**Rider pallet truck that also drives itself**

**Who and why**
- The automation department of a dairy group builds these trucks for its own plants, 50 a year.
- Pallets travel fixed routes between filling hall and cold store. Night shifts lack drivers, but staff must still be able to ride and steer the truck.

**Load and pallet**
- Payload 2,000 kg, centred 600 mm from the root of the forks.
- EUR pallets to EN 13698-1, 800 x 1,200 x 144 mm, entered from the short side. Two openings, each 227 x 100 mm, with a 145 mm block between them.
- Lift the pallet at least 90 mm clear of the floor, within 4 s.

**Travel**
- At least 1.3 m/s between stations, loaded, on level floor.
- Loaded stop from full speed within 2 m.
- Turning radius up to 2.3 m when driverless.
- The floor has dips of 4 mm and bumps of 10 mm. Drive must not be lost on them.

**Size and mass**
- Up to 900 mm wide, 2,500 mm long when driverless, and 1,600 mm high.
- Up to 1,000 kg with battery; the goods lift takes 3,000 kg.

**Rider**
- Standing rider, 1,200 N. Side support must take a 300 N lean.

**Energy and duty**
- 24 V, to suit our chargers. One 8-hour shift per charge, half of it driving, with 240 lifts.
- The battery comes out by hoist, without tools.

**Environment and standards**
- Indoors, 5 to 40 °C, damp floors, no hosing down.
- ISO 3691-4 for driverless trucks; EN 1175 for the electrics.

**Our workshop**
- We are welders and sheet-metal workers. At this number we buy no press tools or injection moulds, and welding and fitting are done by hand.

The designer's answer:

**Carrying two tonnes on a one-tonne truck**

The first question is where the load stands. On a counterbalanced truck with its front axle right at the fork root, 2,000 kg at 600 mm needs a 1,000 kg truck whose centre lies 1,200 mm behind that axle, before any margin. With forks in front, that is far beyond 2,500 mm. So the forks carry their own rollers, and the truck only has to lift, drive and steer.

The pallet fixes the forks. Each is 180 mm wide and 190 mm off centre, which leaves at least 19 mm at each side of its opening. The top is at 85 mm when lowered, 15 mm below the boards. A lift of 120 mm therefore raises the pallet 105 mm.

Load, battery and frame put about 8.6 kN on each fork's front end at full lift. A single roller would have to take all of it; two Ø80 x 75 rollers on a rocking bogie halve that to 4.3 kN and cross floor joints one after the other. The bogie rocks on two stub pins, so the 22 mm gap between the rollers stays open.

Each fork is 6 mm S355, laser-cut and folded to a channel 55 mm deep. A 20 x 8 bar stiffens the foot of each wall and ends where the wall deepens for the carrier's pivot. I estimate 215 MPa at those ends, to be proved by a load test. The rounded nose cannot be folded, so it is investment cast, from printed patterns that spare us a wax mould, and welded on. So are the wheel carriers cast, since their arms, bosses and lugs would take many small welds.

**One cylinder lifts both ends**

The rollers must swing down as the heel rises. A cylinder in each fork, pushing with the 33 kN found below at 120 bar, would need a 59 mm bore and does not fit 55 mm of depth, so one cylinder stands behind the battery and a push rod runs through each fork. The wheel carrier has a 142 mm arm and a 37 mm lever; the rocker at the heel has 215 and 56 mm. Both ratios are 3.84, so the forks stay level.

Each rod pushes 8.6 x 142 / 37 = 33 kN. The 30 mm square bar sits 12 mm below the line of thrust at its front end: 33,000 / 900 + 33,000 x 12 / 4,500 = 125 MPa. Its 42CrMo4 stud is thinnest at a 17.7 mm neck: 33,000 / 246 = 134 MPa, plus about 70 in bending. Pinned over 1,018 mm it buckles at about 135 kN. The shorter bush, at the rod's rear pin, sees 33,000 / (20 x 20) = 83 MPa, so I buy filament-wound bushes rated at 140 MPa oscillating. The rocker is one 50 x 9 tube; between arm and lever it carries 33 kN x 56 mm = 1.85 kN m, or 90 MPa in shear, with bending on top.

An upper link as long as the rocker arms makes a parallelogram. The arms swing from 16° one side of level to 16° the other, so the battery box is never nearer the drive frame than when it is down.

The battery could ride on the drive frame. I put it in the load frame instead, where its box ties the two forks together. The price is 250 kg more to lift, or 9 bar.

Payload, battery and about 170 kg of frame make 24 kN. An electric screw would need a holding brake and an overload clutch, and its nut would take every floor joint. A single-acting 60 mm cylinder needs 24,000 / 2,827 = 8.5 MPa, or 85 bar; the relief valve opens at 120 bar. Proofed at 180 bar, the barrel sees 18 x 61 / 14 = 78 MPa at its thinnest oil-filled wall. A check valve holds the load, but it sits in the power pack, so a burst hose would drop the pallet, perhaps on a foot. A hose-burst valve is therefore screwed into the cylinder's port, behind the hose's adaptor, where it takes no room beside the lug. It shuts at 10 l/min, above the 7 l/min of normal lowering; that is 59 mm/s at the forks. The 7 l/min pump lifts at 41 mm/s.

**Steering from the far end**

The fork rollers cannot steer, so the truck must turn about a point on their line. Two fixed driven wheels at the back would turn it about their own axle and drag the rollers sideways. One driven wheel that steers ±90° avoids that. It stands 1,592 mm behind the bogies, and the rear corner sweeps 2.03 m.

Rolling drag is about 0.015 x 2,850 x 9.81 = 420 N. The 8 N m motor through 21:1 gives 155 N m at the wheel after losses, or 1,350 N at 115 mm radius. At 2,625 rpm that is 1.5 m/s. The gearbox is rated at 400 N m. Motor, brake and gearbox stand on the steering axis in a bought slewing ring under a 15 mm deck.

Turning the wheel on the spot takes roughly 0.6 x 9,000 N x 75 mm / 4 = 100 N m. The 400 W servo gives 250 N m at 60°/s through a 20-tooth pinion and a 100-tooth ring. The deck's three pilot bores are finished in one set-up, because they set the gear centres.

Rigid castors beside the drive wheel would lift it off on a bump. Each castor therefore hangs on a sprung arm that takes about 900 N and leaves the rest to the drive wheel.

**With a rider, and without**

The rider stands on a folding platform. A gas spring folds it up, which shortens the truck for driverless travel, and two switches tell the safety controller where it is. At the platform's rear edge, 1,200 N puts about 40 MPa in its two arms. The tiller has no shaft to the wheel; a two-channel sensor reads it, so computer and rider steer through the same servo. With a rider, the truck drives only in a 30° band of tiller tilt and brakes above and below it.

Two safety scanners stand at the rear corners, each looking along the rear and one flank. Their 12 mm steel guards set the width. A 3D lidar sits on a Ø28 tube arch, clear of everything on the console. A depth camera on the right fork's tip reaches just past a 1,200 mm pallet.

**Made fifty at a time**

Frames are laser-cut S355, folded and welded. Lugs are bored first and welded on in pairs on a mandrel, so their holes have 0.2 mm extra play. Pins are C45, hardened and ground. Lid, front trim and rear cover are vacuum-formed ABS, which needs only a simple tool; small housings are printed in PA12, which needs none.

Motor leads rise in a slack loop to clips under the console, to allow the steering sweep. The pressure hose hangs in a bend between the power pack and the cylinder's foot. Fork-tip leads run in steel conduits. Lidar and lamp leads run inside the arch.

The drive frame is fitted out first: castors, electrics, then the gearbox from below and its motor from above. Cylinder and upper link follow. The load frame is built with its rocker, rods and bogies, then pinned on. Tiller head, arch, battery, covers, platform and scanners come last. A rear door gives access to wheel bolts and oil filler. The lid swings to the left and leaves the battery free for the hoist.

**Against the brief**

- Payload: the cylinder has the force, 85 bar, or up to 103 with friction, against 120. Forks, rods and rocker are to be load-tested.
- Pallet fit and lift: met, 15 mm above the forks, 105 mm clear, 3 s.
- Speed: 1.5 m/s, met with the drive end leading. No scanner looks past the forks, so driverless travel that way is held to 0.3 m/s. That is the main weakness. Even so slowly it could crush someone, so it may be released to back up driverless only in pallet bays closed off by a gate or light curtain that stops the truck, which costs a guard with a transmitter at each station, and room to turn round behind it. A safety-rated radio receiver on the console passes the guard's signal to the safety controller; without that signal the truck does not back up driverless. Radio carries beyond the bay, though, so a truck elsewhere could take the signal for its own and back up among people. Before release it must be made to heed only the guard of the bay it stands in; how has to be worked out.
- Stopping: the brake gives 16 x 21 / 0.115 = 2.9 kN, or 1.1 m from 1.5 m/s. It needs a grip of about 0.32, which a damp floor may not give. Each 0.1 s before the brake bites adds 0.15 m. To be tested; if the stop exceeds 2 m, the top speed must come down towards 1.3 m/s or the grip must be raised.
- Turning: 2.03 m, met.
- Floor: at the castor's least favourable swivel the wheel drops 5 mm and rises 12 mm. With a new drive tyre that is met for a bump or a dip alone. It is missed when a castor stands on a bump and the drive wheel in a dip, which takes 14 mm. As the tyre wears, a 4 mm shim comes out to restore the travel. Before release each castor arm must get room to rise 14 + 9 + 4 = 27 mm at the wheel and keep its drop. The 9 is the frame's roll with one fork on a bump and the other in a dip, 14 x 243 / 380 for castors 243 mm off centre; the 4 is wear before the shim comes out. Raised that far, a wheel that trails to the rear would strike the foot of its spring's post, so a new place for the post has to be worked out. On a bump the spring then also takes more load off the drive wheel; the grip left has to be worked out too. Lowered, the fork walls stand only 11 mm off the floor at the carriers' pivots. That clears a bump alone, but with the rollers in a dip it is 3 mm short, so the control must be set to raise the forks a little before the truck travels.
- Size: 800 wide, 2,266 long with the platform up, 1,432 high, met.
- Mass: estimated at 850 kg, to be weighed. With 2,000 kg aboard, the goods lift leaves 1,000 kg for the truck, but only 878 with a rider; until the truck is weighed, the rider must stay out of the lift.
- Environment: to be tested, above all the bare ground pins on damp floors and the electronics at 40 °C.
- Rider: the platform is met, with about 40 MPa in arms that yield at 345. The side guards are to be tested: a 300 N lean puts 300 x 277 / 418 = 200 MPa in the guard post beside its lower slot, and also bends the console's rear overhang.
- Shift: driving (4 h at 0.85 kW) 3.4 kWh, electronics (8 h at 150 W) 1.2 and lifts 0.6 make 5.2 kWh, against 5.8 usable from 24 V, 300 Ah. To be tested.
- Battery exchange: met; it is unplugged and hoisted out. Charging also goes through that plug, so a person must open the lid each time.
- EN 1175: the lid has 2,090 mm² of outlets and 1,900 mm² of inlets against 1,800 asked; the rest is to be assessed.
- ISO 3691-4: to be assessed on the finished truck.

The model does not yet have the extra room for the castor arms to rise, or a safe way to tell which bay the truck stands in.

design.py (build123d, millimetres) builds the pieces and their assembly, and ends with product, the parts list, where each made piece names the folder of its shop programs. Its other words: bodies: what moves as one, the first standing still; joins: how the copies of a body hold; joints: a tree, each at 0 in the pose drawn; stops: copies that meet at the end of a range; loops: pins that close a linkage; couples: gears, screws, belts and cables; followers: pushed along until they touch; rolls: how it runs on the floor; springs: their two ends; cables: drawn only; order: each copy with the way it comes from, and how far; show: about six seconds of the product at work; along: threaded on before the wire is fixed; carries: the load of its use; yearly: how many are made in a year; spec: the ratings, loads, sizes and flows of such a product; drives: what moves each axis; tools: tool points with their payload; unit: two parts of one bought reducer or screw. Part 1 of 6:

FILE: design.py
"""Driverless rider pallet truck, 24 V, 2000 kg. The forks point to -y; y = 0 is the face of the battery box."""
import functools
import math

from build123d import *


X, Y, Z, NX, NY, NZ = (1, 0, 0), (0, 1, 0), (0, 0, 1), (-1, 0, 0), (0, -1, 0), (0, 0, -1)
SIDES = (-1, 1)  # left, right
UP = (Align.CENTER, Align.CENTER, Align.MIN)
CLEAR = {3: 3.4, 4: 4.5, 5: 5.5, 6: 6.6, 8: 9, 10: 11, 12: 13.5}  # clearance holes
PITCH = {3: 0.5, 4: 0.7, 5: 0.8, 6: 1, 8: 1.25, 10: 1.5, 12: 1.75, 20: 2.5}  # coarse threads
RUN = 0.04  # play of a pin in its bush or reamed hole
LOOSE = 0.2  # play of the pin holes in lugs, which are bored first and then welded on in pairs, on a mandrel
LEAD_IN = 0.6  # chamfer at each mouth of a seat for a bush or pin
FLANGE_D, FLANGE_T, KEEPER_R = 50, 5, 19  # a linkage pin's flange, and the screw that holds it to its lug


def polar(r, angle, centre=(0, 0)):
    return centre[0] + r * math.cos(math.radians(angle)), centre[1] + r * math.sin(math.radians(angle))


def circle_of(r, count, first=0, centre=(0, 0)):
    return [polar(r, first + 360 * k / count, centre) for k in range(count)]


def corners_of(a, b, centre=(0, 0)):
    return [(centre[0] + i * a / 2, centre[1] + j * b / 2) for i in SIDES for j in SIDES]


# Forks: they enter the 227 x 100 openings of a EUR pallet (EN 13698-1)
FORK_X, FORK_W, FORK_L = 190, 180, 1150
FORK_TOP, FORK_LOW, FORK_T, FORK_BEND = 85, 30, 6, 8
FORK_HEEL = 135  # reach under the battery box
STIFFENER, STIFFENER_Y = (20, 8), -790  # flat bar along the foot of each wall; it ends where the wall is deep
NOSE_Y = FORK_W / 2 - FORK_L  # centre of the half-round nose
NOSE_FLAT, NOSE_DROP, NOSE_RISE = 55, 8, 6
NOSE_WINDOWS = [(0, 34), (50, 8), (64, 12)]  # x and width
NOSE_EYE_Z, NOSE_EYE_H, NOSE_SCREWS, TIP_SENSOR_Y = 55, 16, (-10, -42), -55
LIP_Z, LIP_ANGLES = 41, (235, 259)  # screws in the left nose's lip
SIGHT_Y, SIGHT_W, SIGHT_L = -470, 46, 140  # window over the push rod
GUIDE, GUIDE_X, GUIDE_Y, GUIDE_PITCH = (20, 130, 25), 28, -686, 102  # a block on each side of the push rod
GUIDE_SCREWS, GUIDE_SINK = corners_of(2 * GUIDE_X, GUIDE_PITCH, (0, GUIDE_Y)), 13.44  # countersunk for ISO 10642 M6
PALLET_STOP, PALLET_STOP_X = (16, 66), 236  # round bar in each fork's root
WINDOW_Y, WINDOW_W = (-773, -898, -1050), (138, 100)  # stepped window over carrier and rollers, kept off the bends
TIP_L, TIP_W, TIP_Z, TIP_T = 162, 130, 58, 8  # camera guard on the right fork
TIP_CAMERA_X, TIP_CAMERA_Z, TIP_SCREWS = 12, 42, [(-45, -105), (58, -105)]
CONDUIT_D, CONDUIT_Y = 16, -1040  # its bore passes a USB-C plug
CONDUIT_X, CONDUIT_Z = FORK_X + FORK_W / 2 - FORK_T - CONDUIT_D / 2, FORK_TOP - FORK_T - CONDUIT_D / 2

# Wheel carriers and bogies
PIVOT, BOSS_D, BOSS_L = (-830, 33), 34, 15  # y and z of the carrier's pivot
BOSS_COLLAR, LOBE_LOW = 40, 11  # the fork's walls reach down to this height round the bosses
CARRIER_L, CARRIER_LEVER, CARRIER_W, CARRIER_R = 142, 37, 146, 20
CARRIER_ARM, CARRIER_LUG, CARRIER_SLOT, CARRIER_PINNED = (50.5, 66.5), 62, 27, 25
PIVOT_PINNED = 50  # slant of the pivot's spring pin, which is driven in and out through the window
ROLLER_D, ROLLER_W, ROLLER_PITCH = 80, 75, 102
BOGIE_T, BOGIE_H, SHIM_T, ROLLER_SHIM, ROLLER_FLOAT = 10, 40, 1, 0.5, 1
BOGIE_X = (ROLLER_W + ROLLER_FLOAT) / 2 + ROLLER_SHIM  # inner face of a bogie plate
BOGIE_PIN_L, BOGIE_PINNED = CARRIER_ARM[1] - BOGIE_X, sum(CARRIER_ARM) / 2  # a stub in each arm, so that the gap between the rollers stays open
CARRIER_TILT = math.degrees(math.asin((ROLLER_D / 2 - PIVOT[1]) / CARRIER_L))
BOGIE = polar(CARRIER_L, 180 - CARRIER_TILT, PIVOT)
ROD_FRONT = polar(CARRIER_LEVER, 90 - CARRIER_TILT, PIVOT)

# Lift linkage: arm / lever equals the carrier's, so the rollers stay on the floor
LIFT = 120
ROCKER, ARM_L, ARM_ANGLE, LEVER_L = (174, 111), 215, 16.2, 56  # the clevis stays 8 from the tube, clear of the lever's 6 mm fillets
HUB_D, HUB_WALL, HUB_X, HUB_R, ARM_X, LEVER_T = 50, 9, 221.5, 35, 145, 20
LEVER_FACED = 19.5  # the rod lever's thickness, faced to enter the slot of a DIN 71752 clevis
HEEL_X, HEEL_T, HEEL_TAB, RIB_X = 234, 20, (30, 120), 78  # the tab: half its width, and its lower edge
BEAM, BEAM_Z = (590, 45, 12), 600  # takes the upper link's force to the box's sides
ARM_END = polar(ARM_L, ARM_ANGLE, ROCKER)
ROD_REAR = polar(LEVER_L, ARM_ANGLE - 90, ROCKER)
ROD_BAR, EYE_T, EYE_L, STUD_L, CLEVIS_L = 30, 25, 75, 52, 80
ROD_BUSH, ROD_PITCH = 24, 1.5  # seat of the rod's filament-wound bushes; fine thread of its stud
ROD_END = ROD_REAR[0] - CLEVIS_L - 32  # where the stud is welded on
LINK_FRONT, LINK_D, LINK_W = (338, 660), 45, 85
LINK_REAR = polar(ARM_L, ARM_ANGLE, LINK_FRONT)
LUG_T, LUG_X = 12, 51  # lugs and cheeks that hold cylinder and upper link
GRIPS = {"ram": 2 * LUG_X + LUG_T, "arm": LEVER_T + 2 + 2 * LUG_T, "clevis": 40}  # what each kind of pin passes through

# Lift cylinder, 60 / 45 x 120, single-acting; heights from its foot pin
RAM_FOOT, RAM_L, RAM_BORE, RAM_OD, RAM_ROD, RAM_EYE = (362, 225), 340, 60, 75, 45, 45
RAM_HEAD = (RAM_FOOT[0], RAM_FOOT[1] + RAM_L)
BASE_H, BASE_SPIGOT, PISTON_H, GLAND_IN, GLAND_OUT, GLAND_THREAD = 40, 6, 45, 32, 10, 64
PORT_D, PORT_PITCH, PORT_DRILL, PORT_Z = 16.7, 1.337, 15, 20  # Rp3/8 (ISO 7-1), for a taper fitting with sealant; tapped in the upper half of its tolerance, so that the burst valve's parallel thread runs in
RISER_X = 22  # the oil enters beside the piston's nose
PISTON_NOSE, PISTON_FLATS = (32, 18), 27  # the nose takes a spanner, and parks the running face away from the barrel's weld
RUN_OUT = (RAM_BORE + 1, BASE_SPIGOT + PISTON_NOSE[1])  # for the hone, at the barrel's foot
ROD_STUB, ROD_PILOT = 36, (25, 10)  # the pilot centres the piston; the M20 thread behind it has thread locker
RELIEF_BAR, PROOF_BAR = 120, 180  # 2000 kg take 85 bar, and up to 103 with friction; the relief valve opens at 33.9 kN on the piston
HOSE_D, HOSE_BEND, HOSE_THREAD, HOSE_END_L, ELBOW_OUT, ADAPTOR_L = 17, 95, 18, 52, (15, 30), 38  # EN 857 2SC DN10, with 12L swivel nuts
BARREL_L = RUN_OUT[1] + PISTON_H + LIFT + GLAND_IN
PISTON_Z = RAM_EYE / 2 + BASE_H + RUN_OUT[1]
ROD_L = RAM_L - RAM_EYE / 2 - PISTON_Z - PISTON_H

# Battery box and its covers
BODY_W, BOX_W, BOX_D, BOX_T, BOX_TOP = 710, 648, 308, 8, 765
FLOOR_Z, FLOOR_T = 184, 6
WEB_X, WEB_Y, WEB_CORNER = (FORK_X - RIB_X + BOX_T / 2, HEEL_X - HEEL_T / 2), FORK_HEEL - 8, 8  # across the end of each fork, from inner rib to heel plate
BATTERY = (624, 284, 570)
COVER_T, COVER_X, COVER_SEAM = 3, 285, (262, 212)
COVER_SCREW_X, COVER_FRONT, COVER_REAR = 294, (405, 550, 700), (300, 700)
FOOT_FRONT, FOOT_REAR, REAR_SCREW_X = (130, 215), (198,), 308
FLAP_Y, FLAP_Z = (30, 90), 105  # rubber toe flaps under the corners
FORM_WALL = 3
TRIM_Z, TRIM_W, TRIM_SCREW = (668, 764), 564, (262, 684)
LID_X, LID_Y, LID_Z, LID_TOP, LID_SLOPE = (-355, 272), (-14, 300), BOX_TOP, 877, 10
LID_EDGE, LID_DRAFT = 5, 0.06  # inside radius of its edges, lean of its walls
LID_PIVOT, LID_POST_Y, LID_POST_T = (-342, 735), (70, 250), 6  # x and z; behind the left corner cover, so that the open lid stands beside the battery
LID_ARM, LID_PAD, LID_WASHER, LID_SWEEP = (26, 10), (-322, -240), (6.4, 18, 1.6), 4  # the left cover ends lower by LID_SWEEP, as the rim swings over it
LID_ARM_Y = [y - s * (LID_POST_T / 2 + LID_WASHER[2] + LID_ARM[1] / 2) for s, y in zip(SIDES, LID_POST_Y)]
LID_SPRING = (6.2, 12.5, 0.7, 0.78)  # bore, outside, thickness and pressed height of the disc springs on its pivots
VENT_D, VENT_ROWS = 11, {861: range(168, 201, 16), 845: range(152, 201, 16), 836: range(16, 113, 32)}  # z and x; no finger enters
LID_VENTS = [(s * x, z) for s in SIDES for z, places in VENT_ROWS.items() for x in places]  # 2090 mm2 under the crown let the hydrogen out; EN 1175 asks 1800
LID_INLETS = [(x, 785) for x in range(-228, 229, 24)]  # 1900 mm2 let air in
PLUG_X, PLUG_TOP = 275, (856, 872)
PLUG_SCREWS, PLUG_SCREW_Z, PLUG_VENTS = (90, 170, 250), 777, [(x, z) for x in (322, 338) for z in (843, 859)]  # it is screwed to the lid, and opens with it
HOOK_NOTCH = (60, 705)  # width and floor of the room for a hoist's hook at each lifting eye
LEAD_TAB = (296, 785)  # x and z where the battery leads leave, behind the plug cover

# Drive frame
FRAME_W, BULK_Y, BULK_T, FRAME_REAR, FRAME_LOW = 668, 420, 10, 950, 40
SKIRT_T, SKIRT_R, DECK_Z, DECK_T = 6, 50, 345, 15
CONSOLE_Z, CONSOLE_T, CONSOLE_Y, CONSOLE_LIP = 870, 6, (355, 940), 834
BULK_BACK, DECK_TOP, SIDE_REAR = BULK_Y + BULK_T, DECK_Z + DECK_T, FRAME_REAR - SKIRT_R - SKIRT_T
SIDE_T, SIDE_FLANGE = 6, 292
SIDE_SCREWS = [(y, z) for y in (490, SIDE_REAR - 29) for z in (385, 845)]
HOOD_SCREWS = [(s * 310, z) for s in SIDES for z in (410, 612, 814)]
HOOD_VENTS = [(x, z) for x in range(-120, 121, 30) for z in (440, 465, 760, 785)]
CHEEK_T, CHEEK_TOP, CHEEK_LEAN = 2, 985, 9.5
SHIELD_Y, SHIELD_Z, SHIELD_T, SHIELD_SCREWS = (336, 466), (60, 858), 3, [(450, z) for z in (100, 305, 560, 843)]  # linkage guards
ARCH_GAP = (428, 512, 588, 828)  # y and z of what guard and side cover leave free for the arch's foot and leads
HATCH, DOOR, DOOR_T, RIB, SKIRT_RIB_X = (118, 305), (138, 45, 330), 3, (12, 50), 140  # the drive wheel passes the hatch
DOOR_SCREWS = [(s * x, z) for s in SIDES for x, z in ((128, 70), (128, 235), (60, 318))]
DECK_WAYS = [(s * 268, 862) for s in SIDES]
BULK_WAYS = [(-135, 385, 20), (135, 385, 20), (240, 405, 50), (-200, 845, 20)]  # x, z, d for cables
LIFT_SWITCHES, CAM_Y, CAM_Z, SWITCH_GAP = [(LUG_X, 410), (LUG_X, 515)], 400, (388, 418), 2  # they sense a land on the cheek

# Sprung castors: each takes 900 N, so that the drive wheel keeps the rest; they rise 14 and drop 6
CASTOR, CASTOR_H, CASTOR_SHIM, CASTOR_D, CASTOR_TRAIL, CASTOR_HOLES = (243, 715), 130, 4, 100, 30, (80, 60)
SWING_T, SWING_RANGE, POST_Y, POST_D, POST_STEM, POST_WASHER = 12, (-1.4, 3.3), 790, 32, 18, 30
SWING_PIVOT = (475, CASTOR_H + CASTOR_SHIM + SWING_T / 2)
SWING_TOP = SWING_PIVOT[1] + SWING_T / 2
CASTOR_SPRING = dict(wire=8, outer=54, active_coils=13, free_length=220, fitted_length=DECK_Z - SWING_TOP)  # 32 N/mm, 680 N

# Drive unit and steering
STEER_Y, WHEEL_D, WHEEL_W, WHEEL_BOLTS = 620, 230, 75, circle_of(40, 5, 90)
AXLE_Z = WHEEL_D / 2
BEVEL_X, BEVEL_RATIO, HELICAL_RATIO, HELICAL_Z = 84, 6, 3.5, (250, 268)
MODULE, RING_TEETH, PINION_TEETH, RING_T, PINION_T, BACKLASH = 3, 100, 20, 20, 22, 0.2
SLEW_BORE, SLEW_SPLIT, SLEW_OD, SLEW_H, SLEW_PILOT, STEER_PILOT = 170, 230, 290, 32, 240, 60
RING_Z = DECK_Z - SLEW_H - RING_T
PINION_X = MODULE * (RING_TEETH + PINION_TEETH) / 2
UNIT_R = 98
SLEW_BOLTS, UNIT_BOLTS, STEER_BOLTS = circle_of(133, 8, 22.5), circle_of(UNIT_R, 6), corners_of(72, 72)
GEARBOX_BOLTS, GEARBOX_SINK = circle_of(UNIT_R, 6, 30), (14, 8.5)  # their heads lie in the ball ring, under the motor's flange
UNIT_DOWEL, UNIT_DOWEL_L, UNIT_DOWEL_IN = polar(UNIT_R, 165), 70, 12  # stands in the gearbox, and clocks ring gear, ball ring and motor
ANGLE_PILOT, ANGLE_SCREWS = 70, [(0, s * 48) for s in SIDES]  # the steering encoder stands opposite the steering motor
MOTOR_D, MOTOR_H, MOTOR_FLANGE, BRAKE_H = 160, 235, 12, 57.4
BRAKE_BOLTS = circle_of(56, 3, 90)
PACK_X, PACK_Y, PACK_Z = -225, 500, 595  # hydraulic power pack
PACK_BOLTS = [(PACK_X + s * 41, PACK_Z) for s in SIDES]

# Platform and scanners
STEP_PIVOT, STEP_W, STEP_Y, STEP_ARM_X, STEP_TOP, STEP_T, MAT_T = (FRAME_REAR + 32, 170), 460, (35, 430), 165, 20, 4, 5
STEP_MAGNETS, MAGNET_D, MAGNET_H = [(s * STEP_ARM_X, 300) for s in SIDES], 40, 8
STEP_ARM_HOLES = [(50, -8), (200, 0)]  # hold an arm down while it is bored
STEP_SWITCHES = [(190, 245), (STEP_ARM_X, STEP_PIVOT[1] - 33)]  # one senses the folded pan, the other the lowered arm's heel
STEP_FOLDED = STEP_PIVOT[0] - STEP_TOP  # y of the pan's face when it is up
STRUT_FOOT, STRUT_HEAD = (-2, -82), (195, -30)  # the gas spring's studs, from the hinge, with the platform down: 39 N m against 25 of weight
STRUT_L, STRUT_STROKE, STRUT_BODY, STRUT_RISE, STRUT_END = 285, 100, 142, 11, 20
SCANNER_X, SCANNER_Y, SCANNER_Z, SCANNER_WAY = 356, FRAME_REAR + 26, 54, (262, 172)  # each looks along the rear and along its flank
SCANNER_T, SCANNER_ROOF = 12, 186

# Tiller; the head's own y runs along it from the tilt axis
TILLER_Y, TILLER_D, TILLER_H, TILLER_SWING = 700, 137, 82, 50
TILLER_BOLTS = circle_of(52, 4, 45)
TILT_Z, TILT, TILT_RANGE = 993, 25, (-10, 50)
DRIVE_BAND = (10, 40)  # tilts between which a land under the knuckle faces the tilt switch; above and below them the truck brakes
YOKE_W, YOKE_D, YOKE_T, KNUCKLE_D, FRICTION_T = 91, 50, 5, 50, 2
YOKE_Z = CONSOLE_Z + TILLER_H + 5
STOP_R, STOP_D, STOP_HOLE, TILT_STOP, COVER_WASHER = 16.5, 8, 8.1, 80, 1.5  # dowels that run in arc slots, shut in by a wide washer at each end
GUARD_SPRING, TILT_SPRING = (10.2, 28, 1.5, 1.7), (10.2, 20, 0.5, 0.9)  # disc springs: 3400 N hold a guard, 190 N damp the tiller
KNUCKLE_PLAY = 0.5  # at each end, so that the folded yoke never pinches the head
TILT_SEAT = (20.5, 2 * TILT_SPRING[3] - KNUCKLE_PLAY)  # in each end of the knuckle, for two disc springs in series that press the friction disc on the yoke
PLUNGER_Y, PLUNGER_D, PLUNGER_L, PLUNGER_FLAT, COLLAR, CAGE_Z = 92, 14, 120, 6, (32, 12), (892, YOKE_Z + YOKE_T)  # the tiller rests on it, and is cushioned by it
CAGE_BACK = PLUNGER_Y + COLLAR[0] / 2 + 8
TILT_SWITCH_X, TILT_SWITCH_Z = 5, TILT_Z - KNUCKLE_D / 2 - 1  # it stands in the hollow shaft, beside the knuckle's groove
LAND_ANGLE, LAND_W = -90 - sum(DRIVE_BAND) / 2, round(KNUCKLE_D * math.sin(math.radians(DRIVE_BAND[1] - DRIVE_BAND[0]) / 2))
LAND_RECESS = (20, 9, 5)  # length, depth and corner radius of the recess on each side of the land
KNUCKLE_NIPPLE = (-18, 140)  # x, and angle from the rear
COLUMN_L, COLUMN_FLAT = 125, (11, 30)  # the flat that drives the tiller sensor: from the axis, and its length
RETURN_SPRING = dict(wire=2.2, outer=22, active_coils=11, free_length=90, fitted_length=CAGE_Z[1] - COLLAR[1] - CAGE_Z[0] - YOKE_T)  # 2.7 N/mm, 100 N
WAVE_SPRING_FREE, WAVE_SPRING_H = 2.25, 1.5  # 400 N on the tiller's bushes
SWING_STOP = (YOKE_D + STOP_D) / 2 / math.cos(math.radians(TILLER_SWING))
HANDLE_D, HANDLE_Y, HANDLE_X, HANDLE_R, HANDLE_TURN, HANDLE_END = 28, 60, 165, 47, 150, 140
CORE_T, SHELL_WALL, SHELL_SPLIT = 8, 3, -8
CORE_Z = -HANDLE_D / 2 - CORE_T
SHELL_ROWS = [(0, 33, 170, -31, 33), (43, 33, 163, -30, 32), (86, 34, 135, -27, 28), (129, 37, 102, -23, 23), (172, 40, 80, -20, 20)]  # x, y0, y1, z0, z1
CONTROL_LEAD, THROTTLE, THROTTLE_TURN, DISPLAY_W, DISPLAY_Y = 220, (255, 12), 35, 46, 132
SHELL_SCREWS, CONTROL_SCREWS, CONTROL_Y = corners_of(60, 36, (0, 110)), [(0, 195), (0, 245)], (150, 265)

# Side guards; heights from their pivot
GUARD_X, GUARD_PIVOT, GUARD_H, GUARD_D, GUARD_R, GUARD_FOOT, GUARD_WEB = 266, (915, 925), 275, 25, 45, 35, 10
PAD_Z, GUARD_POST, GUARD_STOPS, COWL_SCREWS = (36, 235), 10, (135, 315), [(-12, -50), (12, -50)]

# Arch and what it carries
ARCH_X, ARCH_Y, ARCH_TOP, ARCH_R, ARCH_D, ARCH_WALL = 358, 470, 1346, 270, 28, 2
ARCH_LOW, ARCH_SCREWS, ARCH_WAY = 690, corners_of(56, 90, (ARCH_Y, 765)), (ARCH_Y, 610)
ARCH_PINS = [(ARCH_Y + s * 28, 765) for s in SIDES]
POD_ANGLE, POD_OUT, POD_D, POD_L, POD_SCREWS = 35, 50, 62, 60, [(0, -22), (0, 22)]
POD_FACE = 4  # the drum stands proud of its neck, and the lamp's screw is sunk in it
CROWN_W, CROWN_D, CROWN_FRONT, CROWN_LOW, CROWN_T = 76, 76, -49, -46, 4
CROWN_HIGH, CROWN_SCREWS, LIDAR_PINS = ARCH_D / 2 + CROWN_T, corners_of(52, 52), [(s * 30, 0) for s in SIDES]
LIDAR_SCREWS, CRADLE_SCREWS = CROWN_SCREWS[::3], CROWN_SCREWS[1:3]
LIDAR_D, LIDAR_H = 96, 68

# What stands on the console
BEACON_Y, BEACON_Z, BEACON_D, BEACON_X = 396, 903, 62, (-198, 172)
LENS_X, LENS_L = (-176, -98, -18), (52, 66, 66)
SADDLES = [(x, 379) for x in (-72, -14, 20)] + [(85, 600)]
IMU, RADIO_POST, RADIO_X, RADIO_Z, RADIO_SCREWS = (-256, 400), (270, 408), 289, (978, 1210), (1010, 1080)
WHIP, BLADE, KEY = (130, 470), (182, 445), (160, 865)
BOX_X, BOX_Y, BOX_Z, STOP_BOX, TOP_BOX_H, TOWER_T = 283, 540, 985, (62, 80, 65), 62, 5  # stop housings
BOX_FLOOR_SCREWS, BOX_LID_SCREWS, TOWER_SCREWS = [(-16, 20), (16, 20)], [(-22, -33), (22, 33)], [(-16, -47), (16, -47)]
CONSOLE_WAYS = [(-BOX_X, 560, 20), (BOX_X, 560, 20), (*IMU, 14), (215, BEACON_Y, 14), (RADIO_X, RADIO_POST[1] - 28, 14), (-305, 445, 14), (30, 878, 14)]

# Electrical units: length, width and height of each case
PANEL_X, PANEL_Z, PANEL_T = (125, 315), (450, 845), 10
PANEL_SCREWS = [(x, z) for x in (137, 303) for z in (462, 833)]
INVERTER, INVERTER_AT = (150, 150, 55), (220, 725)
CONTACTOR, CONTACTORS_AT = (56, 44, 62), [(215, 545), (158, 545)]
FUSES, FUSES_AT, BRANCH_FUSES, BRANCH_AT = (76, 50, 24), (278, 545), (70, 36, 24), (200, 611)
FAN_AT, HORN_AT = (-110, 790), (-20, 530)
UNIT_Y = 740
TRAY_Y, TRAY_Z, TRAY_T, MOUNT_H = (UNIT_Y - 88, UNIT_Y + 88), (385, 845), 6, 20
TRAY_MOUNTS = [(UNIT_Y + s * 65, z) for s in SIDES for z in (400, 830)]
COMPUTER, COMPUTER_Z, SWITCH, SWITCH_Z = (140, 160, 55), 505, (110, 64, 28), 650
SAFETY, SAFETY_Z, SERVO, SERVO_Z, CONVERTER, CONVERTER_Z = (225, 110, 60), 470, (120, 110, 42), 620, (110, 64, 34), 760
BOARD, BOARD_Z, BOARD_HOLES, SPACER_H = (140, 100, 1.6), 755, corners_of(130, 90), 10
BOARD_PLUGS = dict(zip(("supply", "beacon", "left lamp", "right lamp", "fan", "horn"), [(x, 36) for x in (-52, -28, -4, 14, 32, 50)]))
BOARD_PLUGS.update(zip(("pressure switch", "low switch", "high switch", "computer"), [(x, -36) for x in range(-48, 25, 24)]))
FAN_SCREWS, SENSOR_SCREWS = corners_of(71.5, 71.5, FAN_AT)[::3], [(s * 34, TILLER_Y) for s in SIDES]
GRILLE_SCREWS = corners_of(71.5, 71.5, FAN_AT)[1:3]
IMU_SCREWS, STOP_Z = [(IMU[0], IMU[1] + s * 24) for s in SIDES], 35
RECEIVER, RECEIVER_AT = (70, 50, 30), (190, 722)  # hears the guard of a closed pallet bay; its lead drops straight to the safety controller
BEACON_POST, BEACON_SCREWS = (BEACON_X[0] - 7.5, BEACON_Y), [(BEACON_X[1] + 20, BEACON_Y + s * 18) for s in SIDES]
CLIP_BORE, CLIP_OFF, LOOM_Y, PUMP_LOOM_Y, PHASE_CLIP = 28, 24, 800, 540, (85, 655)  # P-clips that carry the looms; each one's screw stands behind its ring
TOP_CLIPS = [(x, LOOM_Y + CLIP_OFF) for x in (-170, 0, 170)] + [(s * 90, PUMP_LOOM_Y + CLIP_OFF) for s in SIDES] + [(PHASE_CLIP[0], PHASE_CLIP[1] + CLIP_OFF)]
DECK_CLIPS = [(s * 120, LOOM_Y + CLIP_OFF) for s in SIDES]
LEAD_BORE, LEAD_OFF, LEAD_X, LEAD_Z = 4.2, 14, 276, 325  # small P-clips grip each tip lead, up the rear plate and inward along it
LEAD_SCREWS = [(LEAD_X - LEAD_OFF, 215), (235, LEAD_Z - LEAD_OFF)]
BEACON_POST_H = 90


# ---------------------------------------------------------------- drawing aids

def at(point, way=Z, across=None):
    """The place whose z points along way."""
    return Plane(point, x_dir=across, z_dir=way).location


def side_view(x=0):
    """Sketch plane (y, z) that extrudes toward +x."""
    return Plane.YZ.offset(x)


def front_view(y=0):
    """Sketch plane (x, z) that extrudes toward -y."""
    return Plane.XZ.offset(-y)


def top_view(z=0):
    return Plane.XY.offset(z)


def outline(plane, *corners):
    """A closed sketch; a corner is (u, v) or (u, v, radius)."""
    area = sum(a[0] * b[1] - a[1] * b[0] for a, b in zip(corners, corners[1:] + corners[:1]))
    with BuildSketch(plane) as sketch:
        Polygon(*[c[:2] for c in corners[:: 1 if area > 0 else -1]], align=None)
        for u, v, radius in [c for c in corners if len(c) == 3]:
            fillet(sketch.vertices().sort_by_distance((u, v, 0))[0], radius)
    return sketch.sketch


def panel(plane, u0, u1, v0, v1, radius=0):
    """A rectangle between its edges."""
    return outline(plane, *[(u, v, radius) if radius else (u, v) for u, v in ((u0, v0), (u1, v0), (u1, v1), (u0, v1))])


def both_sides(*half):
    """Corners of an outline that is symmetric in u."""
    return [*half, *[(-c[0], *c[1:]) for c in half[::-1]]]


def lever(plane, a, b, radius_a, radius_b):
    """Two round ends joined by their tangents."""
    way = math.degrees(math.atan2(b[1] - a[1], b[0] - a[0]))
    flank = math.degrees(math.acos((radius_a - radius_b) / math.dist(a, b)))
    with BuildSketch(plane) as sketch:
        with BuildLine():
            first = CenterArc(a, radius_a, way + flank, 360 - 2 * flank)
            second = CenterArc(b, radius_b, way - flank, 2 * flank)
            Line(first @ 1, second @ 0)
            Line(second @ 1, first @ 0)
        make_face()
    return sketch.sketch


def folded(plane, thickness, radius, *points):
    """Section of a bent sheet: the points run along one face, and the metal lies to their left."""
    runs = [(Vector(b) - Vector(a)).normalized() for a, b in zip(points, points[1:])]
    near, far = [], []
    for point, a, b in zip(points, runs[:1] + runs, runs + runs[-1:]):
        across = Vector(point) + Vector(-a.Y - b.Y, a.X + b.X) * (thickness / (1 + a.dot(b)))
        turn = a.cross(b).Z
        radii = [(), ()] if abs(turn) < 1e-9 else [(radius + thickness,), (radius,)][:: 1 if turn > 0 else -1]
        near.append((*point, *radii[0]))
        far.append((across.X, across.Y, *radii[1]))
    return outline(plane, *near, *far[::-1])


def arc_slot(plane, centre, start, sweep):
    """The slot in which a stop dowel runs; the dowel meets its ends."""
    play, half = math.degrees(0.2 / STOP_R), STOP_D / 2 + 0.2
    first, last = start + play, start + sweep - play
    with BuildSketch(plane) as sketch:
        with BuildLine():
            for s, angle in zip(SIDES, (first, last)):
                CenterArc(centre, STOP_R + s * half, first, last - first)
                CenterArc(polar(STOP_R, angle, centre), half, angle, s * 180)
        make_face()
    return sketch.sketch


def gear(teeth):
    """Involute spur gear, 20 degrees, with a tooth on +x."""
    pitch = MODULE * teeth / 2
    base, tip, root = pitch * math.cos(math.radians(20)), pitch + MODULE, pitch - 1.25 * MODULE

    def half(r):
        involute = lambda a: math.tan(a) - a
        return math.degrees((math.pi * MODULE - BACKLASH) / 4 / pitch + involute(math.radians(20)) - involute(math.acos(min(base / r, 1))))

    start = max(base, pitch - 0.9 * MODULE)
    radii = [start + (tip - start) * k / 4 for k in range(5)]
    foot = min(half(start) + math.degrees(0.36 * MODULE / root), 176 / teeth)
    with BuildLine() as tooth:
        for s in SIDES:
            flank = Spline(*[polar(r, s * half(r)) for r in radii])
            ThreePointArc(flank @ 0, polar(root + 0.12 * MODULE, s * (0.7 * half(start) + 0.3 * foot)), polar(root, s * foot))
        Line(polar(tip, -half(tip)), polar(tip, half(tip)))
        Line(polar(root, foot), polar(root, 360 / teeth - foot))
    return Face(Wire([edge.rotate(Axis.Z, 360 * k / teeth) for k in range(teeth) for edge in tooth.edges()]))


def block(x0, x1, y0, y1, z0, z1, mode=Mode.ADD):
    with Locations(((x0 + x1) / 2, (y0 + y1) / 2, (z0 + z1) / 2)):
        Box(abs(x1 - x0), abs(y1 - y0), abs(z1 - z0), mode=mode)


def rounds(points, d, way, length, mode=Mode.ADD):
    """Round bosses that start at the points."""
    with Locations(*[at(p, way) for p in points]):
        Cylinder(d / 2, length, align=UP, mode=mode)


def holes(points, d, way, depth):
    rounds(points, d, way, depth, Mode.SUBTRACT)


def lead_ins(points, d, way):
    """Chamfers at the mouths of holes that run along way."""
    with Locations(*[at(p, way) for p in points]):
        Cone(d / 2 + LEAD_IN, d / 2 - LEAD_IN, 2 * LEAD_IN, align=UP, mode=Mode.SUBTRACT)


def seats(pivots, d, width):
    """Holes for bushes or pins through a piece that lies about x = 0, with a lead-in at each end."""
    holes(on_x(-width / 2, pivots), d, X, width)
    for s in SIDES:
        lead_ins(on_x(s * width / 2, pivots), d, (-s, 0, 0))


def blind(points, d, way, depth):
    """Drilled holes that end in the drill's point."""
    holes(points, d, way, depth)
    with Locations(*[at(p, way) * Pos(0, 0, depth) for p in points]):
        Cone(d / 2, 0, 0.3 * d, align=UP, mode=Mode.SUBTRACT)


def tapped(points, d, way, depth):
    """Blind tapped holes, drilled three pitches past the thread."""
    holes(points, d, way, depth)
    blind(points, round(d - PITCH[d] + 0.01, 1), way, depth + 3 * PITCH[d])


def hexagon(point, flats, way, length, mode=Mode.ADD):
    with BuildSketch(Plane(point, z_dir=way)) as sketch:
        RegularPolygon(flats / 2, 6, major_radius=False)
    extrude(sketch.sketch, length, mode=mode)


def turned(*corners, axis=Axis.Z):
    """Revolves an outline of (radius, z), or of (x, z) about another axis."""
    revolve(outline(Plane.XZ, *corners), axis)


def ring(bore, outside, z0, z1, edge=0):
    """A plain ring on the z axis, with its outer edges broken."""
    rim = [(outside / 2 - edge, z0), (outside / 2, z0 + edge), (outside / 2, z1 - edge), (outside / 2 - edge, z1)] if edge else [(outside / 2, z0), (outside / 2, z1)]
    turned((bore / 2, z0), *rim, (bore / 2, z1))


def coil(spring):
    """The room of a compression spring as it is fitted."""
    with BuildPart() as tube:
        ring(spring["outer"] - 2 * spring["wire"], spring["outer"], 0, spring["fitted_length"])
    return tube.part


def pin_seats(pivots, thickness=LUG_T):
    """Holes for flanged pins in a plate about x = 0, each with its keeper's tapped hole below it."""
    seats(pivots, 25 + LOOSE, thickness)
    holes([(-thickness / 2, y, z - KEEPER_R) for y, z in pivots], 6, X, thickness)


def on_x(x, points):
    return [(x, y, z) for y, z in points]


def on_y(y, points):
    return [(x, y, z) for x, z in points]


def on_z(z, points):
    return [(x, y, z) for x, y in points]


def moved_by(points, centre):
    return [(centre[0] + u, centre[1] + v) for u, v in points]


def ears(size, centre=(0, 0), upright=False):
    """The two screw holes of an electrical unit's case."""
    reach = size[0] / 2 + 7
    return moved_by([(0, s * reach) if upright else (s * reach, 0) for s in SIDES], centre)


# ---------------------------------------------------------------- load frame

def make_fork():
    half, (y, z) = FORK_W / 2, PIVOT
    with BuildPart() as fork:
        extrude(folded(front_view(FORK_HEEL), FORK_T, FORK_BEND, (half, LOBE_LOW), (half, FORK_TOP), (-half, FORK_TOP), (-half, LOBE_LOW)), FORK_HEEL - NOSE_Y)
        for s, end in ((1, FORK_HEEL), (-1, NOSE_Y)):  # the walls are deeper only at the pivot
            extrude(outline(side_view(-half), (end, FORK_LOW), (y + s * 90, FORK_LOW), (y + s * 22, LOBE_LOW), (end, LOBE_LOW)), FORK_W, mode=Mode.SUBTRACT)
        wide, narrow = WINDOW_W[0] / 2, WINDOW_W[1] / 2
        window = both_sides((wide, WINDOW_Y[0], 8), (wide, WINDOW_Y[1], 8), (narrow, WINDOW_Y[1], 8), (narrow, WINDOW_Y[2], 15))
        extrude(outline(top_view(FORK_TOP), *window), -FORK_T, mode=Mode.SUBTRACT)
        extrude(panel(top_view(FORK_TOP), -SIGHT_W / 2, SIGHT_W / 2, SIGHT_Y - SIGHT_L / 2, SIGHT_Y + SIGHT_L / 2, 6), -FORK_T, mode=Mode.SUBTRACT)
        holes([(-half, y, z)], BOSS_D + 0.3, X, FORK_W)
        with Locations(*on_z(FORK_TOP, GUIDE_SCREWS)):
            CounterSinkHole(CLEAR[6] / 2, GUIDE_SINK / 2, FORK_T + 1, 90)
    return fork.part


def make_fork_stiffener():
    width, thickness = STIFFENER
    with BuildPart() as bar:
        extrude(panel(top_view(), -width / 2, width / 2, -thickness / 2, thickness / 2), FORK_HEEL - STIFFENER_Y)
    return bar.part


def make_rod_guide():
    width, length, height = GUIDE
    with BuildPart() as guide:
        extrude(panel(top_view(), -width / 2, width / 2, -length / 2, length / 2), height / 2, both=True)
        holes([(0, s * GUIDE_PITCH / 2, height / 2) for s in SIDES], 6, NZ, height)
    return guide.part


def make_pallet_stop():
    d, length = PALLET_STOP
    with BuildPart() as bar:
        ring(0, d, -length / 2, length / 2)
    return bar.part


def nose_form(inset, low):
    """Half-round end of a fork, with its top sloping down to the tip."""
    r, top = FORK_W / 2 - inset, FORK_TOP - inset
    with BuildPart() as form:
        rounds([(0, 0, low)], 2 * r, Z, top - low)
        block(-r, r, 0, r, low, top)
        run = FORK_W / 2 - NOSE_FLAT
        extrude(outline(side_view(-r), (r, low), (r, top), (-NOSE_FLAT, top, 60 - inset), (-NOSE_FLAT - 2 * run, top - 2 * NOSE_DROP), (-NOSE_FLAT - 2 * run, low)), 2 * r, mode=Mode.INTERSECT)
        rim = [e for e in form.edges() if e.bounding_box().min.Z > low + 1 and e.center().Y < r - 1 and math.hypot((e @ 0.5).X, min((e @ 0.5).Y, 0)) > r - 0.1]
        fillet(rim, FORK_BEND + FORK_T - inset)
        block(-r, r, 0, r, low, top, Mode.SUBTRACT)
    return form.part


def nose_casting():
    half = FORK_W / 2
    with BuildPart() as nose:
        add(nose_form(0, FORK_LOW))
        add(nose_form(FORK_T, 0), mode=Mode.SUBTRACT)
        extrude(outline(side_view(-half), (0, FORK_LOW), (-half, FORK_LOW + NOSE_RISE), (-half, FORK_LOW)), FORK_W, mode=Mode.SUBTRACT)
        for x, width in NOSE_WINDOWS:
            extrude(panel(front_view(-30), x - width / 2, x + width / 2, NOSE_EYE_Z - NOSE_EYE_H / 2, NOSE_EYE_Z + NOSE_EYE_H / 2, 3), half, mode=Mode.SUBTRACT)
    return nose.part


def make_fork_nose():
    with BuildPart() as nose:
        add(nose_casting())
        with Locations(*[(0, y, FORK_TOP) for y in NOSE_SCREWS]):
            CounterSinkHole(CLEAR[5] / 2, 11.2 / 2, FORK_T + 1, 90)  # ISO 10642 M5
        for angle in LIP_ANGLES:
            holes([(*polar(FORK_W / 2, angle), LIP_Z)], 4, (*polar(-1, angle), 0), FORK_T + 1)
    return nose.part


def make_pivot_boss():
    r = BOSS_COLLAR / 2
    with BuildPart() as boss:  # seat of a 25 x 28 flanged bush, bored in the welded fork
        turned((14, 0), (BOSS_D / 2 - 0.5, 0), (BOSS_D / 2, 0.5), (BOSS_D / 2, FORK_T), (r, FORK_T), (r, BOSS_L - 0.5), (r - 0.5, BOSS_L), (14.8, BOSS_L), (14, BOSS_L - 0.8))
    return boss.part


def make_conduit():
    with BuildPart() as conduit:
        ring(CONDUIT_D - 2, CONDUIT_D, 0, FORK_HEEL - CONDUIT_Y)
    return conduit.part


def make_tip_plate():
    with BuildPart() as plate:
        extrude(outline(top_view(), *both_sides((FORK_W / 2, -42), (TIP_W / 2, -TIP_L, 8))), TIP_T)
        holes([(0, 0, 0)], FORK_W, Z, TIP_T)
        holes(on_z(0, TIP_SCREWS), 5, Z, TIP_T)
    return plate.part


def make_camera_housing():
    x, low = TIP_CAMERA_X, TIP_CAMERA_Z - 17.5
    with BuildPart() as housing:
        extrude(outline(top_view(low), (-86, -48), (x - 50, 2 - TIP_L, 3), (x + 50, 2 - TIP_L, 3), (86, -48)), TIP_Z - low)
        holes([(0, 0, low)], FORK_W + 1, Z, TIP_Z)
        block(x - 45.5, x + 45.5, -TIP_L, 28 - TIP_L, TIP_CAMERA_Z - 12.5, TIP_Z, Mode.SUBTRACT)  # room for the camera
        block(-16, x + 16, -TIP_L, -80, TIP_CAMERA_Z - 6, TIP_Z, Mode.SUBTRACT)  # and for its plug and lead
        for points, d, head, deep in ((TIP_SCREWS, 5, 9.5, 10), ([(x + s * 22.5, 14.5 - TIP_L) for s in SIDES], 3, 6.5, 2)):
            holes(on_z(low, points), CLEAR[d], Z, TIP_Z)
            holes(on_z(low, points), head, Z, deep)
    return housing.part


def make_tip_bracket():
    top = FORK_TOP - FORK_T
    with BuildPart() as bracket:
        extrude(folded(side_view(-15), 3, 3, (-2, top), (TIP_SENSOR_Y, top), (TIP_SENSOR_Y, 44)), 30)
        holes([(0, y, top) for y in NOSE_SCREWS], CLEAR[5], NZ, 3)
        holes([(s * 9, TIP_SENSOR_Y, NOSE_EYE_Z) for s in SIDES], CLEAR[3], Y, 3)
    return bracket.part


def make_front_plate():
    with BuildPart() as plate:
        extrude(panel(front_view(BOX_T), -BOX_W / 2, BOX_W / 2, FORK_TOP, BOX_TOP), BOX_T)
        holes([(s * COVER_SCREW_X, 0, z) for s in SIDES for z in COVER_FRONT + FOOT_FRONT], 6, Y, BOX_T)
        holes([(s * TRIM_SCREW[0], 0, TRIM_SCREW[1]) for s in SIDES], 6, Y, BOX_T)
    return plate.part


def make_rear_plate():
    half, low = HEEL_TAB
    with BuildPart() as plate:  # two tabs reach down behind the heel plates, and one holds the battery leads
        extrude(outline(front_view(BOX_T), *both_sides((HEEL_X - half, FLOOR_Z, 6), (HEEL_X - half, low, 6), (HEEL_X + half, low, 6), (HEEL_X + half, FLOOR_Z, 6), (BOX_W / 2, FLOOR_Z), (BOX_W / 2, BOX_TOP))), BOX_T)
        x, z = LEAD_TAB
        extrude(outline(front_view(BOX_T), (x - 24, BOX_TOP), (x + 24, BOX_TOP), (x + 24, z + 24, 20), (x - 24, z + 24, 20)), BOX_T)
        holes([(x, 0, z)], 30, Y, BOX_T)
        holes([(s * REAR_SCREW_X, 0, z) for s in SIDES for z in COVER_REAR + FOOT_REAR], 6, Y, BOX_T)
        holes([(s * x, 0, z) for s in SIDES for x, z in LEAD_SCREWS], 6, Y, BOX_T)
    return plate.part


def make_cross_beam():
    length, depth, thickness = BEAM
    with BuildPart() as beam:
        extrude(panel(top_view(), -depth / 2, depth / 2, -thickness / 2, thickness / 2), length / 2, both=True)
    return beam.part


def make_box_side():
    width, floor = HOOK_NOTCH
    with BuildPart() as plate:
        extrude(panel(side_view(-BOX_T / 2), BOX_T, BOX_D - BOX_T, FLOOR_Z, BOX_TOP), BOX_T)
        extrude(panel(side_view(-BOX_T / 2), (BOX_D - width) / 2, (BOX_D + width) / 2, floor, BOX_TOP + 20, 15), BOX_T, mode=Mode.SUBTRACT)
    return plate.part


def make_battery_floor():
    with BuildPart() as floor:  # with drain holes
        extrude(panel(top_view(), BOX_T - BOX_W / 2, BOX_W / 2 - BOX_T, BOX_T, BOX_D - BOX_T), FLOOR_T)
        holes([(x, BOX_D / 2, 0) for x in (-280, 0, 280)], 20, Z, FLOOR_T)
    return floor.part


def make_heel_plate():
    y, z = ROCKER
    with BuildPart() as plate:  # ties a fork to the box and carries the rocker shaft
        extrude(outline(side_view(), (BOX_T, FORK_TOP), (FORK_HEEL + 2, FORK_TOP), (y - 25, z - 40, 15), (y + 35, z - 40, 25), (BOX_D - BOX_T, HEEL_TAB[1]), (BOX_D - BOX_T, FLOOR_Z), (BOX_T, FLOOR_Z)), HEEL_T / 2, both=True)
        seats([ROCKER], 30 + LOOSE, HEEL_T)
    return plate.part


def make_fork_rib():
    with BuildPart() as rib:
        extrude(panel(side_view(-BOX_T / 2), BOX_T, FORK_HEEL, FORK_TOP, FLOOR_Z), BOX_T)
    return rib.part


def make_fork_web():
    half = (WEB_X[1] - WEB_X[0]) / 2
    with BuildPart() as web:  # its cut corners clear the fillets that it crosses, and vent the pocket in front of it
        extrude(panel(front_view(), -half, half, FORK_TOP, FLOOR_Z), BOX_T)
        chamfer(web.edges().filter_by(Axis.Y), WEB_CORNER)
    return web.part


def make_channel_cheek():
    (low, high), edge, top = CAM_Z, CAM_Y - 8, LINK_FRONT[1] + 26
    with BuildPart() as cheek:  # the cylinder stands between two of these
        extrude(outline(side_view(), (BOX_D, FLOOR_Z), (BOX_D + 16, FLOOR_Z), (BOX_D + 16, 255, 20), (CAM_Y, low), (CAM_Y, high), (edge, high + 8), (edge, 630, 30), (366, top, 25), (BOX_D, top)), LUG_T / 2, both=True)
        block(-LUG_T, LUG_T, BOX_D, BOX_D + BEAM[1], BEAM_Z - 0.3, BEAM_Z + BEAM[2] + 0.3, Mode.SUBTRACT)
        pin_seats([RAM_HEAD, LINK_FRONT])
    return cheek.part


def make_lid_post():
    wall, r = -BOX_W / 2 - LID_PIVOT[0], LID_WASHER[1] / 2
    with BuildPart() as post:  # about the lid's pivot
        extrude(outline(front_view(), (0, r), (wall, 2 * r), (wall, -2 * r), (0, -r)), LID_POST_T / 2, both=True)
        rounds([(0, -LID_POST_T / 2, 0)], 2 * r, Y, LID_POST_T)
        holes([(0, -LID_POST_T / 2, 0)], CLEAR[6], Y, LID_POST_T)
    return post.part


# ---------------------------------------------------------------- covers of the battery box

def corner_sheet(side, upper):
    """Wraps a corner and a side of the box; a slanting seam parts the upper cover from its foot."""
    half, low, top = BODY_W / 2, FORK_TOP, BOX_TOP
    gap = 0.5 if upper else -0.5
    keep = [(COVER_X, COVER_SEAM[0] + gap), (half - 12, COVER_SEAM[1] + gap), (half, COVER_SEAM[1] + gap), (half, top if upper else low), (COVER_X, top if upper else low)]
    with BuildPart() as sheet:
        extrude(folded(top_view(low), COVER_T, 4, (COVER_X, -COVER_T), (half, -COVER_T), (half, BOX_D + COVER_T), (COVER_X + 12, BOX_D + COVER_T)), top - low)
        extrude(outline(front_view(BOX_D + COVER_T), *keep), BOX_D + 2 * COVER_T, mode=Mode.INTERSECT)
        holes([(COVER_SCREW_X, 0, z) for z in (COVER_FRONT if upper else FOOT_FRONT)], CLEAR[6], NY, COVER_T)
        holes([(REAR_SCREW_X, BOX_D, z) for z in (COVER_REAR if upper else FOOT_REAR)], CLEAR[6], Y, COVER_T)
        if not upper:
            holes([(half, y, FLAP_Z) for y in FLAP_Y], CLEAR[4], NX, COVER_T)
        if side < 0:
            mirror(about=Plane.YZ, mode=Mode.REPLACE)
    return sheet.part


def make_left_corner_cover():
    (width, thickness), x = LID_ARM, -BODY_W / 2
    with BuildPart() as cover:
        add(corner_sheet(-1, True))
        block(x, -BOX_W / 2, -COVER_T, BOX_D + COVER_T, BOX_TOP - LID_SWEEP, BOX_TOP, Mode.SUBTRACT)
        for y in LID_ARM_Y:  # the open lid's arms lie on the floors of these slots
            block(x, x + COVER_T, y - thickness / 2 - 1, y + thickness / 2 + 1, LID_PIVOT[1] - width / 2, BOX_TOP, Mode.SUBTRACT)
    return cover.part


def make_right_corner_cover():
    return corner_sheet(1, True)


def make_left_corner_foot():
    return corner_sheet(-1, False)


def make_right_corner_foot():
    return corner_sheet(1, False)


def make_toe_flap():
    with BuildPart() as flap:
        extrude(panel(side_view(), FLAP_Y[0] - 15, FLAP_Y[1] + 15, 25, FLAP_Z + 12, 5), 2, both=True)
        holes([(-2, y, FLAP_Z) for y in FLAP_Y], CLEAR[4], X, 4)
    return flap.part


def swollen(core, radius):
    """A convex body grown all round, so that each edge gets this radius."""
    with BuildPart() as body:
        add(core)
        offset(amount=radius)
    return body.part


def skin(form, *room):
    """The sheet that is drawn down over a forming tool, trimmed to a box; form(0) is the tool."""
    with BuildPart() as sheet:
        add(form(FORM_WALL))
        add(form(0), mode=Mode.SUBTRACT)
        block(*room, Mode.INTERSECT)
    return sheet.part


@functools.cache
def trim_form(grown):
    low, top = TRIM_Z
    with BuildPart() as core:
        extrude(outline(front_view(15), *both_sides((296, top - 2), (186, low + 6))), 23, taper=35)
    with BuildPart() as form:
        block(-TRIM_W / 2 - 30, TRIM_W / 2 + 30, -grown, 30, low - 30, top + 30)
        add(swollen(core.part, 5 + grown))
        fillet(form.edges(Select.NEW), 7 - grown)
    return form.part


def make_front_trim():
    with BuildPart() as trim:
        add(skin(trim_form, -TRIM_W / 2, TRIM_W / 2, -20, 0, *TRIM_Z))
        holes([(s * TRIM_SCREW[0], 0, TRIM_SCREW[1]) for s in SIDES], CLEAR[6], NY, FORM_WALL)
    return trim.part


def deck_level(y):
    """z of the lid's deck before its edges are rounded out."""
    return LID_Z + 14 - LID_EDGE - FORM_WALL + y * math.tan(math.radians(LID_SLOPE))


def hump_back(z):
    """y of the outer face behind the lid's hump."""
    return LID_Y[1] - 14 - LID_DRAFT * (z - LID_Z)

@functools.cache
def lid_form(grown):
    """A sloping deck, and on it a notched hump with a grip recess."""
    edge = LID_EDGE + FORM_WALL
    (left, right), (front, rear) = [(a + edge, b - edge) for a, b in (LID_X, LID_Y)]
    low, top, lean = LID_Z - 20, LID_TOP - edge, 20 * LID_DRAFT
    with BuildPart() as deck:
        extrude(outline(side_view(left - 20), (front - lean, low), (front + lean / 2, deck_level(front)), (rear - 3 * lean, deck_level(rear)), (rear + lean, low)), right - left + 40)
        extrude(outline(front_view(rear + 10), (left - 8, low), (right + lean, low), (right - 5 * lean, low + 120), (left + 40, low + 120)), rear + 40, mode=Mode.INTERSECT)
    with BuildPart() as hump:
        extrude(outline(side_view(-300), (90, LID_Z), (248, top), (hump_back(top) - edge, top), (hump_back(LID_Z) - edge, LID_Z)), 600)
        extrude(outline(front_view(rear), *both_sides((248, LID_Z), (206, top))), rear, mode=Mode.INTERSECT)
    with BuildPart() as notch:
        extrude(outline(front_view(rear + 30), *both_sides((132, 857), (176, top + 30))), rear)
    with BuildPart() as recess:
        loft([panel(top_view(826), -72, 72, 100, 188), panel(top_view(876), -96, 96, 100, 202)])
    with BuildPart() as form:
        add(swollen(hump.part, LID_EDGE + grown))
        for cut in (notch, recess):
            add(swollen(cut.part, edge - grown), mode=Mode.SUBTRACT)
            fillet(form.edges(Select.NEW), 3 + grown)
        add(swollen(deck.part, LID_EDGE + grown))
    return form.part


def lid_flank(y):
    """On the inside of the lid's right wall, at a screw of the plug cover; z points into the lid."""
    return at((LID_X[1] - FORM_WALL - LID_DRAFT * (PLUG_SCREW_Z - LID_Z), y, PLUG_SCREW_Z), (-1, 0, -LID_DRAFT), Y)


def make_lid():
    with BuildPart() as lid:
        add(skin(lid_form, -400, 400, -50, 350, LID_Z + 0.1, LID_TOP + 10))
        holes(on_y(LID_Y[1], LID_VENTS + LID_INLETS), VENT_D, NY, 26)
        with Locations(*map(lid_flank, PLUG_SCREWS)):
            Cylinder(4.8 / 2, 4 * FORM_WALL, mode=Mode.SUBTRACT)
    return lid.part


def make_lid_lug():
    """A pad that is glued under the lid's deck, with two ribbed arms that reach down to the pivots."""
    (x, z), (width, thickness), (left, right), r = LID_PIVOT, LID_ARM, LID_PAD, LID_ARM[0] / 2
    front, rear = LID_ARM_Y[0] - 2 * thickness, LID_ARM_Y[1] + 2 * thickness
    under = lambda y: deck_level(y) + LID_EDGE / math.cos(math.radians(LID_SLOPE)) - 0.1
    slab = lambda depth: outline(side_view(right), (front, under(front)), (rear, under(rear)), (rear, under(rear) - depth), (front, under(front) - depth))
    with BuildPart() as lug:
        for y in LID_ARM_Y:
            top = under(y)
            extrude(outline(front_view(y), (x - r, z - r, r - 1), (x + r, z - r, r - 1), (x + r, BOX_TOP + 2, 4), (left + width, BOX_TOP + 2), (right, top - 6), (right, top + 5),
                            (x - 6 + 0.4 * (top + 5 - LID_Z), top + 5), (x - 6, LID_Z), (x - r, LID_Z - 10)), thickness / 2, both=True)
        extrude(slab(150), x - width - right, mode=Mode.INTERSECT)
        extrude(slab(3), left - right)
        holes([(x, front, z)], 6.4, Y, rear - front)
    return lug.part


def make_plug_cover():
    half, rear = BODY_W / 2, LID_Y[1] - 2

    def form(inset):
        with BuildPart() as shape:
            extrude(outline(front_view(rear - inset), (PLUG_X + inset, BOX_TOP), (half - inset, BOX_TOP), (half - inset, 890), (PLUG_X + 46 + inset, 890), (PLUG_X + inset, 795 - inset / 4)), rear + COVER_T - 2 * inset)
            extrude(outline(side_view(PLUG_X), (-COVER_T, BOX_TOP), (rear, BOX_TOP), (rear, PLUG_TOP[1] - inset), (-COVER_T, PLUG_TOP[0] - inset)), half - PLUG_X, mode=Mode.INTERSECT)
            fillet([e for e in shape.edges() if e.center().Z > BOX_TOP + 1], 5 - inset)
        return shape.part

    bosses = [lid_flank(y) * at((0, 0, -FORM_WALL), NZ) for y in PLUG_SCREWS]
    with BuildPart() as cover:
        add(form(0))
        add(form(3), mode=Mode.SUBTRACT)
        with Locations(*bosses):
            Cylinder(9, 12, align=UP)
            Cylinder(3.3 / 2, 12, align=UP, mode=Mode.SUBTRACT)
        holes(on_y(rear, PLUG_VENTS), VENT_D, NY, 4)
        block(LEAD_TAB[0] - 16, LEAD_TAB[0] + 16, rear - 8, rear, BOX_TOP, LEAD_TAB[1] + 16, Mode.SUBTRACT)  # the leads pass here
    return cover.part


# ---------------------------------------------------------------- lift linkage

def carrier_casting():
    """About its pivot, with the arms along -y and the rod's lugs along z."""
    inner, outer = CARRIER_ARM
    with BuildPart() as carrier:
        extrude(outline(side_view(), (0, -14), (0, 28), (-46, 28, 6), (-46, -14, 6)), inner, both=True)  # bridge
        for x in (-outer, inner):
            extrude(lever(side_view(x), (0, 0), (-CARRIER_L, 0), CARRIER_R, CARRIER_R), outer - inner)
            extrude(outline(side_view(x), (0, 0), (0, 36, 10), (-55, 36, 15), (-110, CARRIER_R), (-110, 0)), outer - inner)
        fillet([e for e in carrier.edges() if abs(abs(e.center().X) - inner) < 0.01 and -47 < e.center().Y < -1 and -15 < e.center().Z < 29], 3)
        rounds([(-outer, 0, 0)], 2 * CARRIER_R, X, 2 * outer)
        rounds([(-CARRIER_W / 2, 0, 0)], 35, X, CARRIER_W)  # thrust bosses
        fillet(carrier.edges(Select.NEW), 2)
        extrude(lever(side_view(), (0, 0), (0, CARRIER_LEVER), CARRIER_R, 15), CARRIER_LUG, both=True)
        extrude(panel(top_view(-30), -CARRIER_SLOT / 2, CARRIER_SLOT / 2, -23, 30, 1), 90, mode=Mode.SUBTRACT)
    return carrier.part
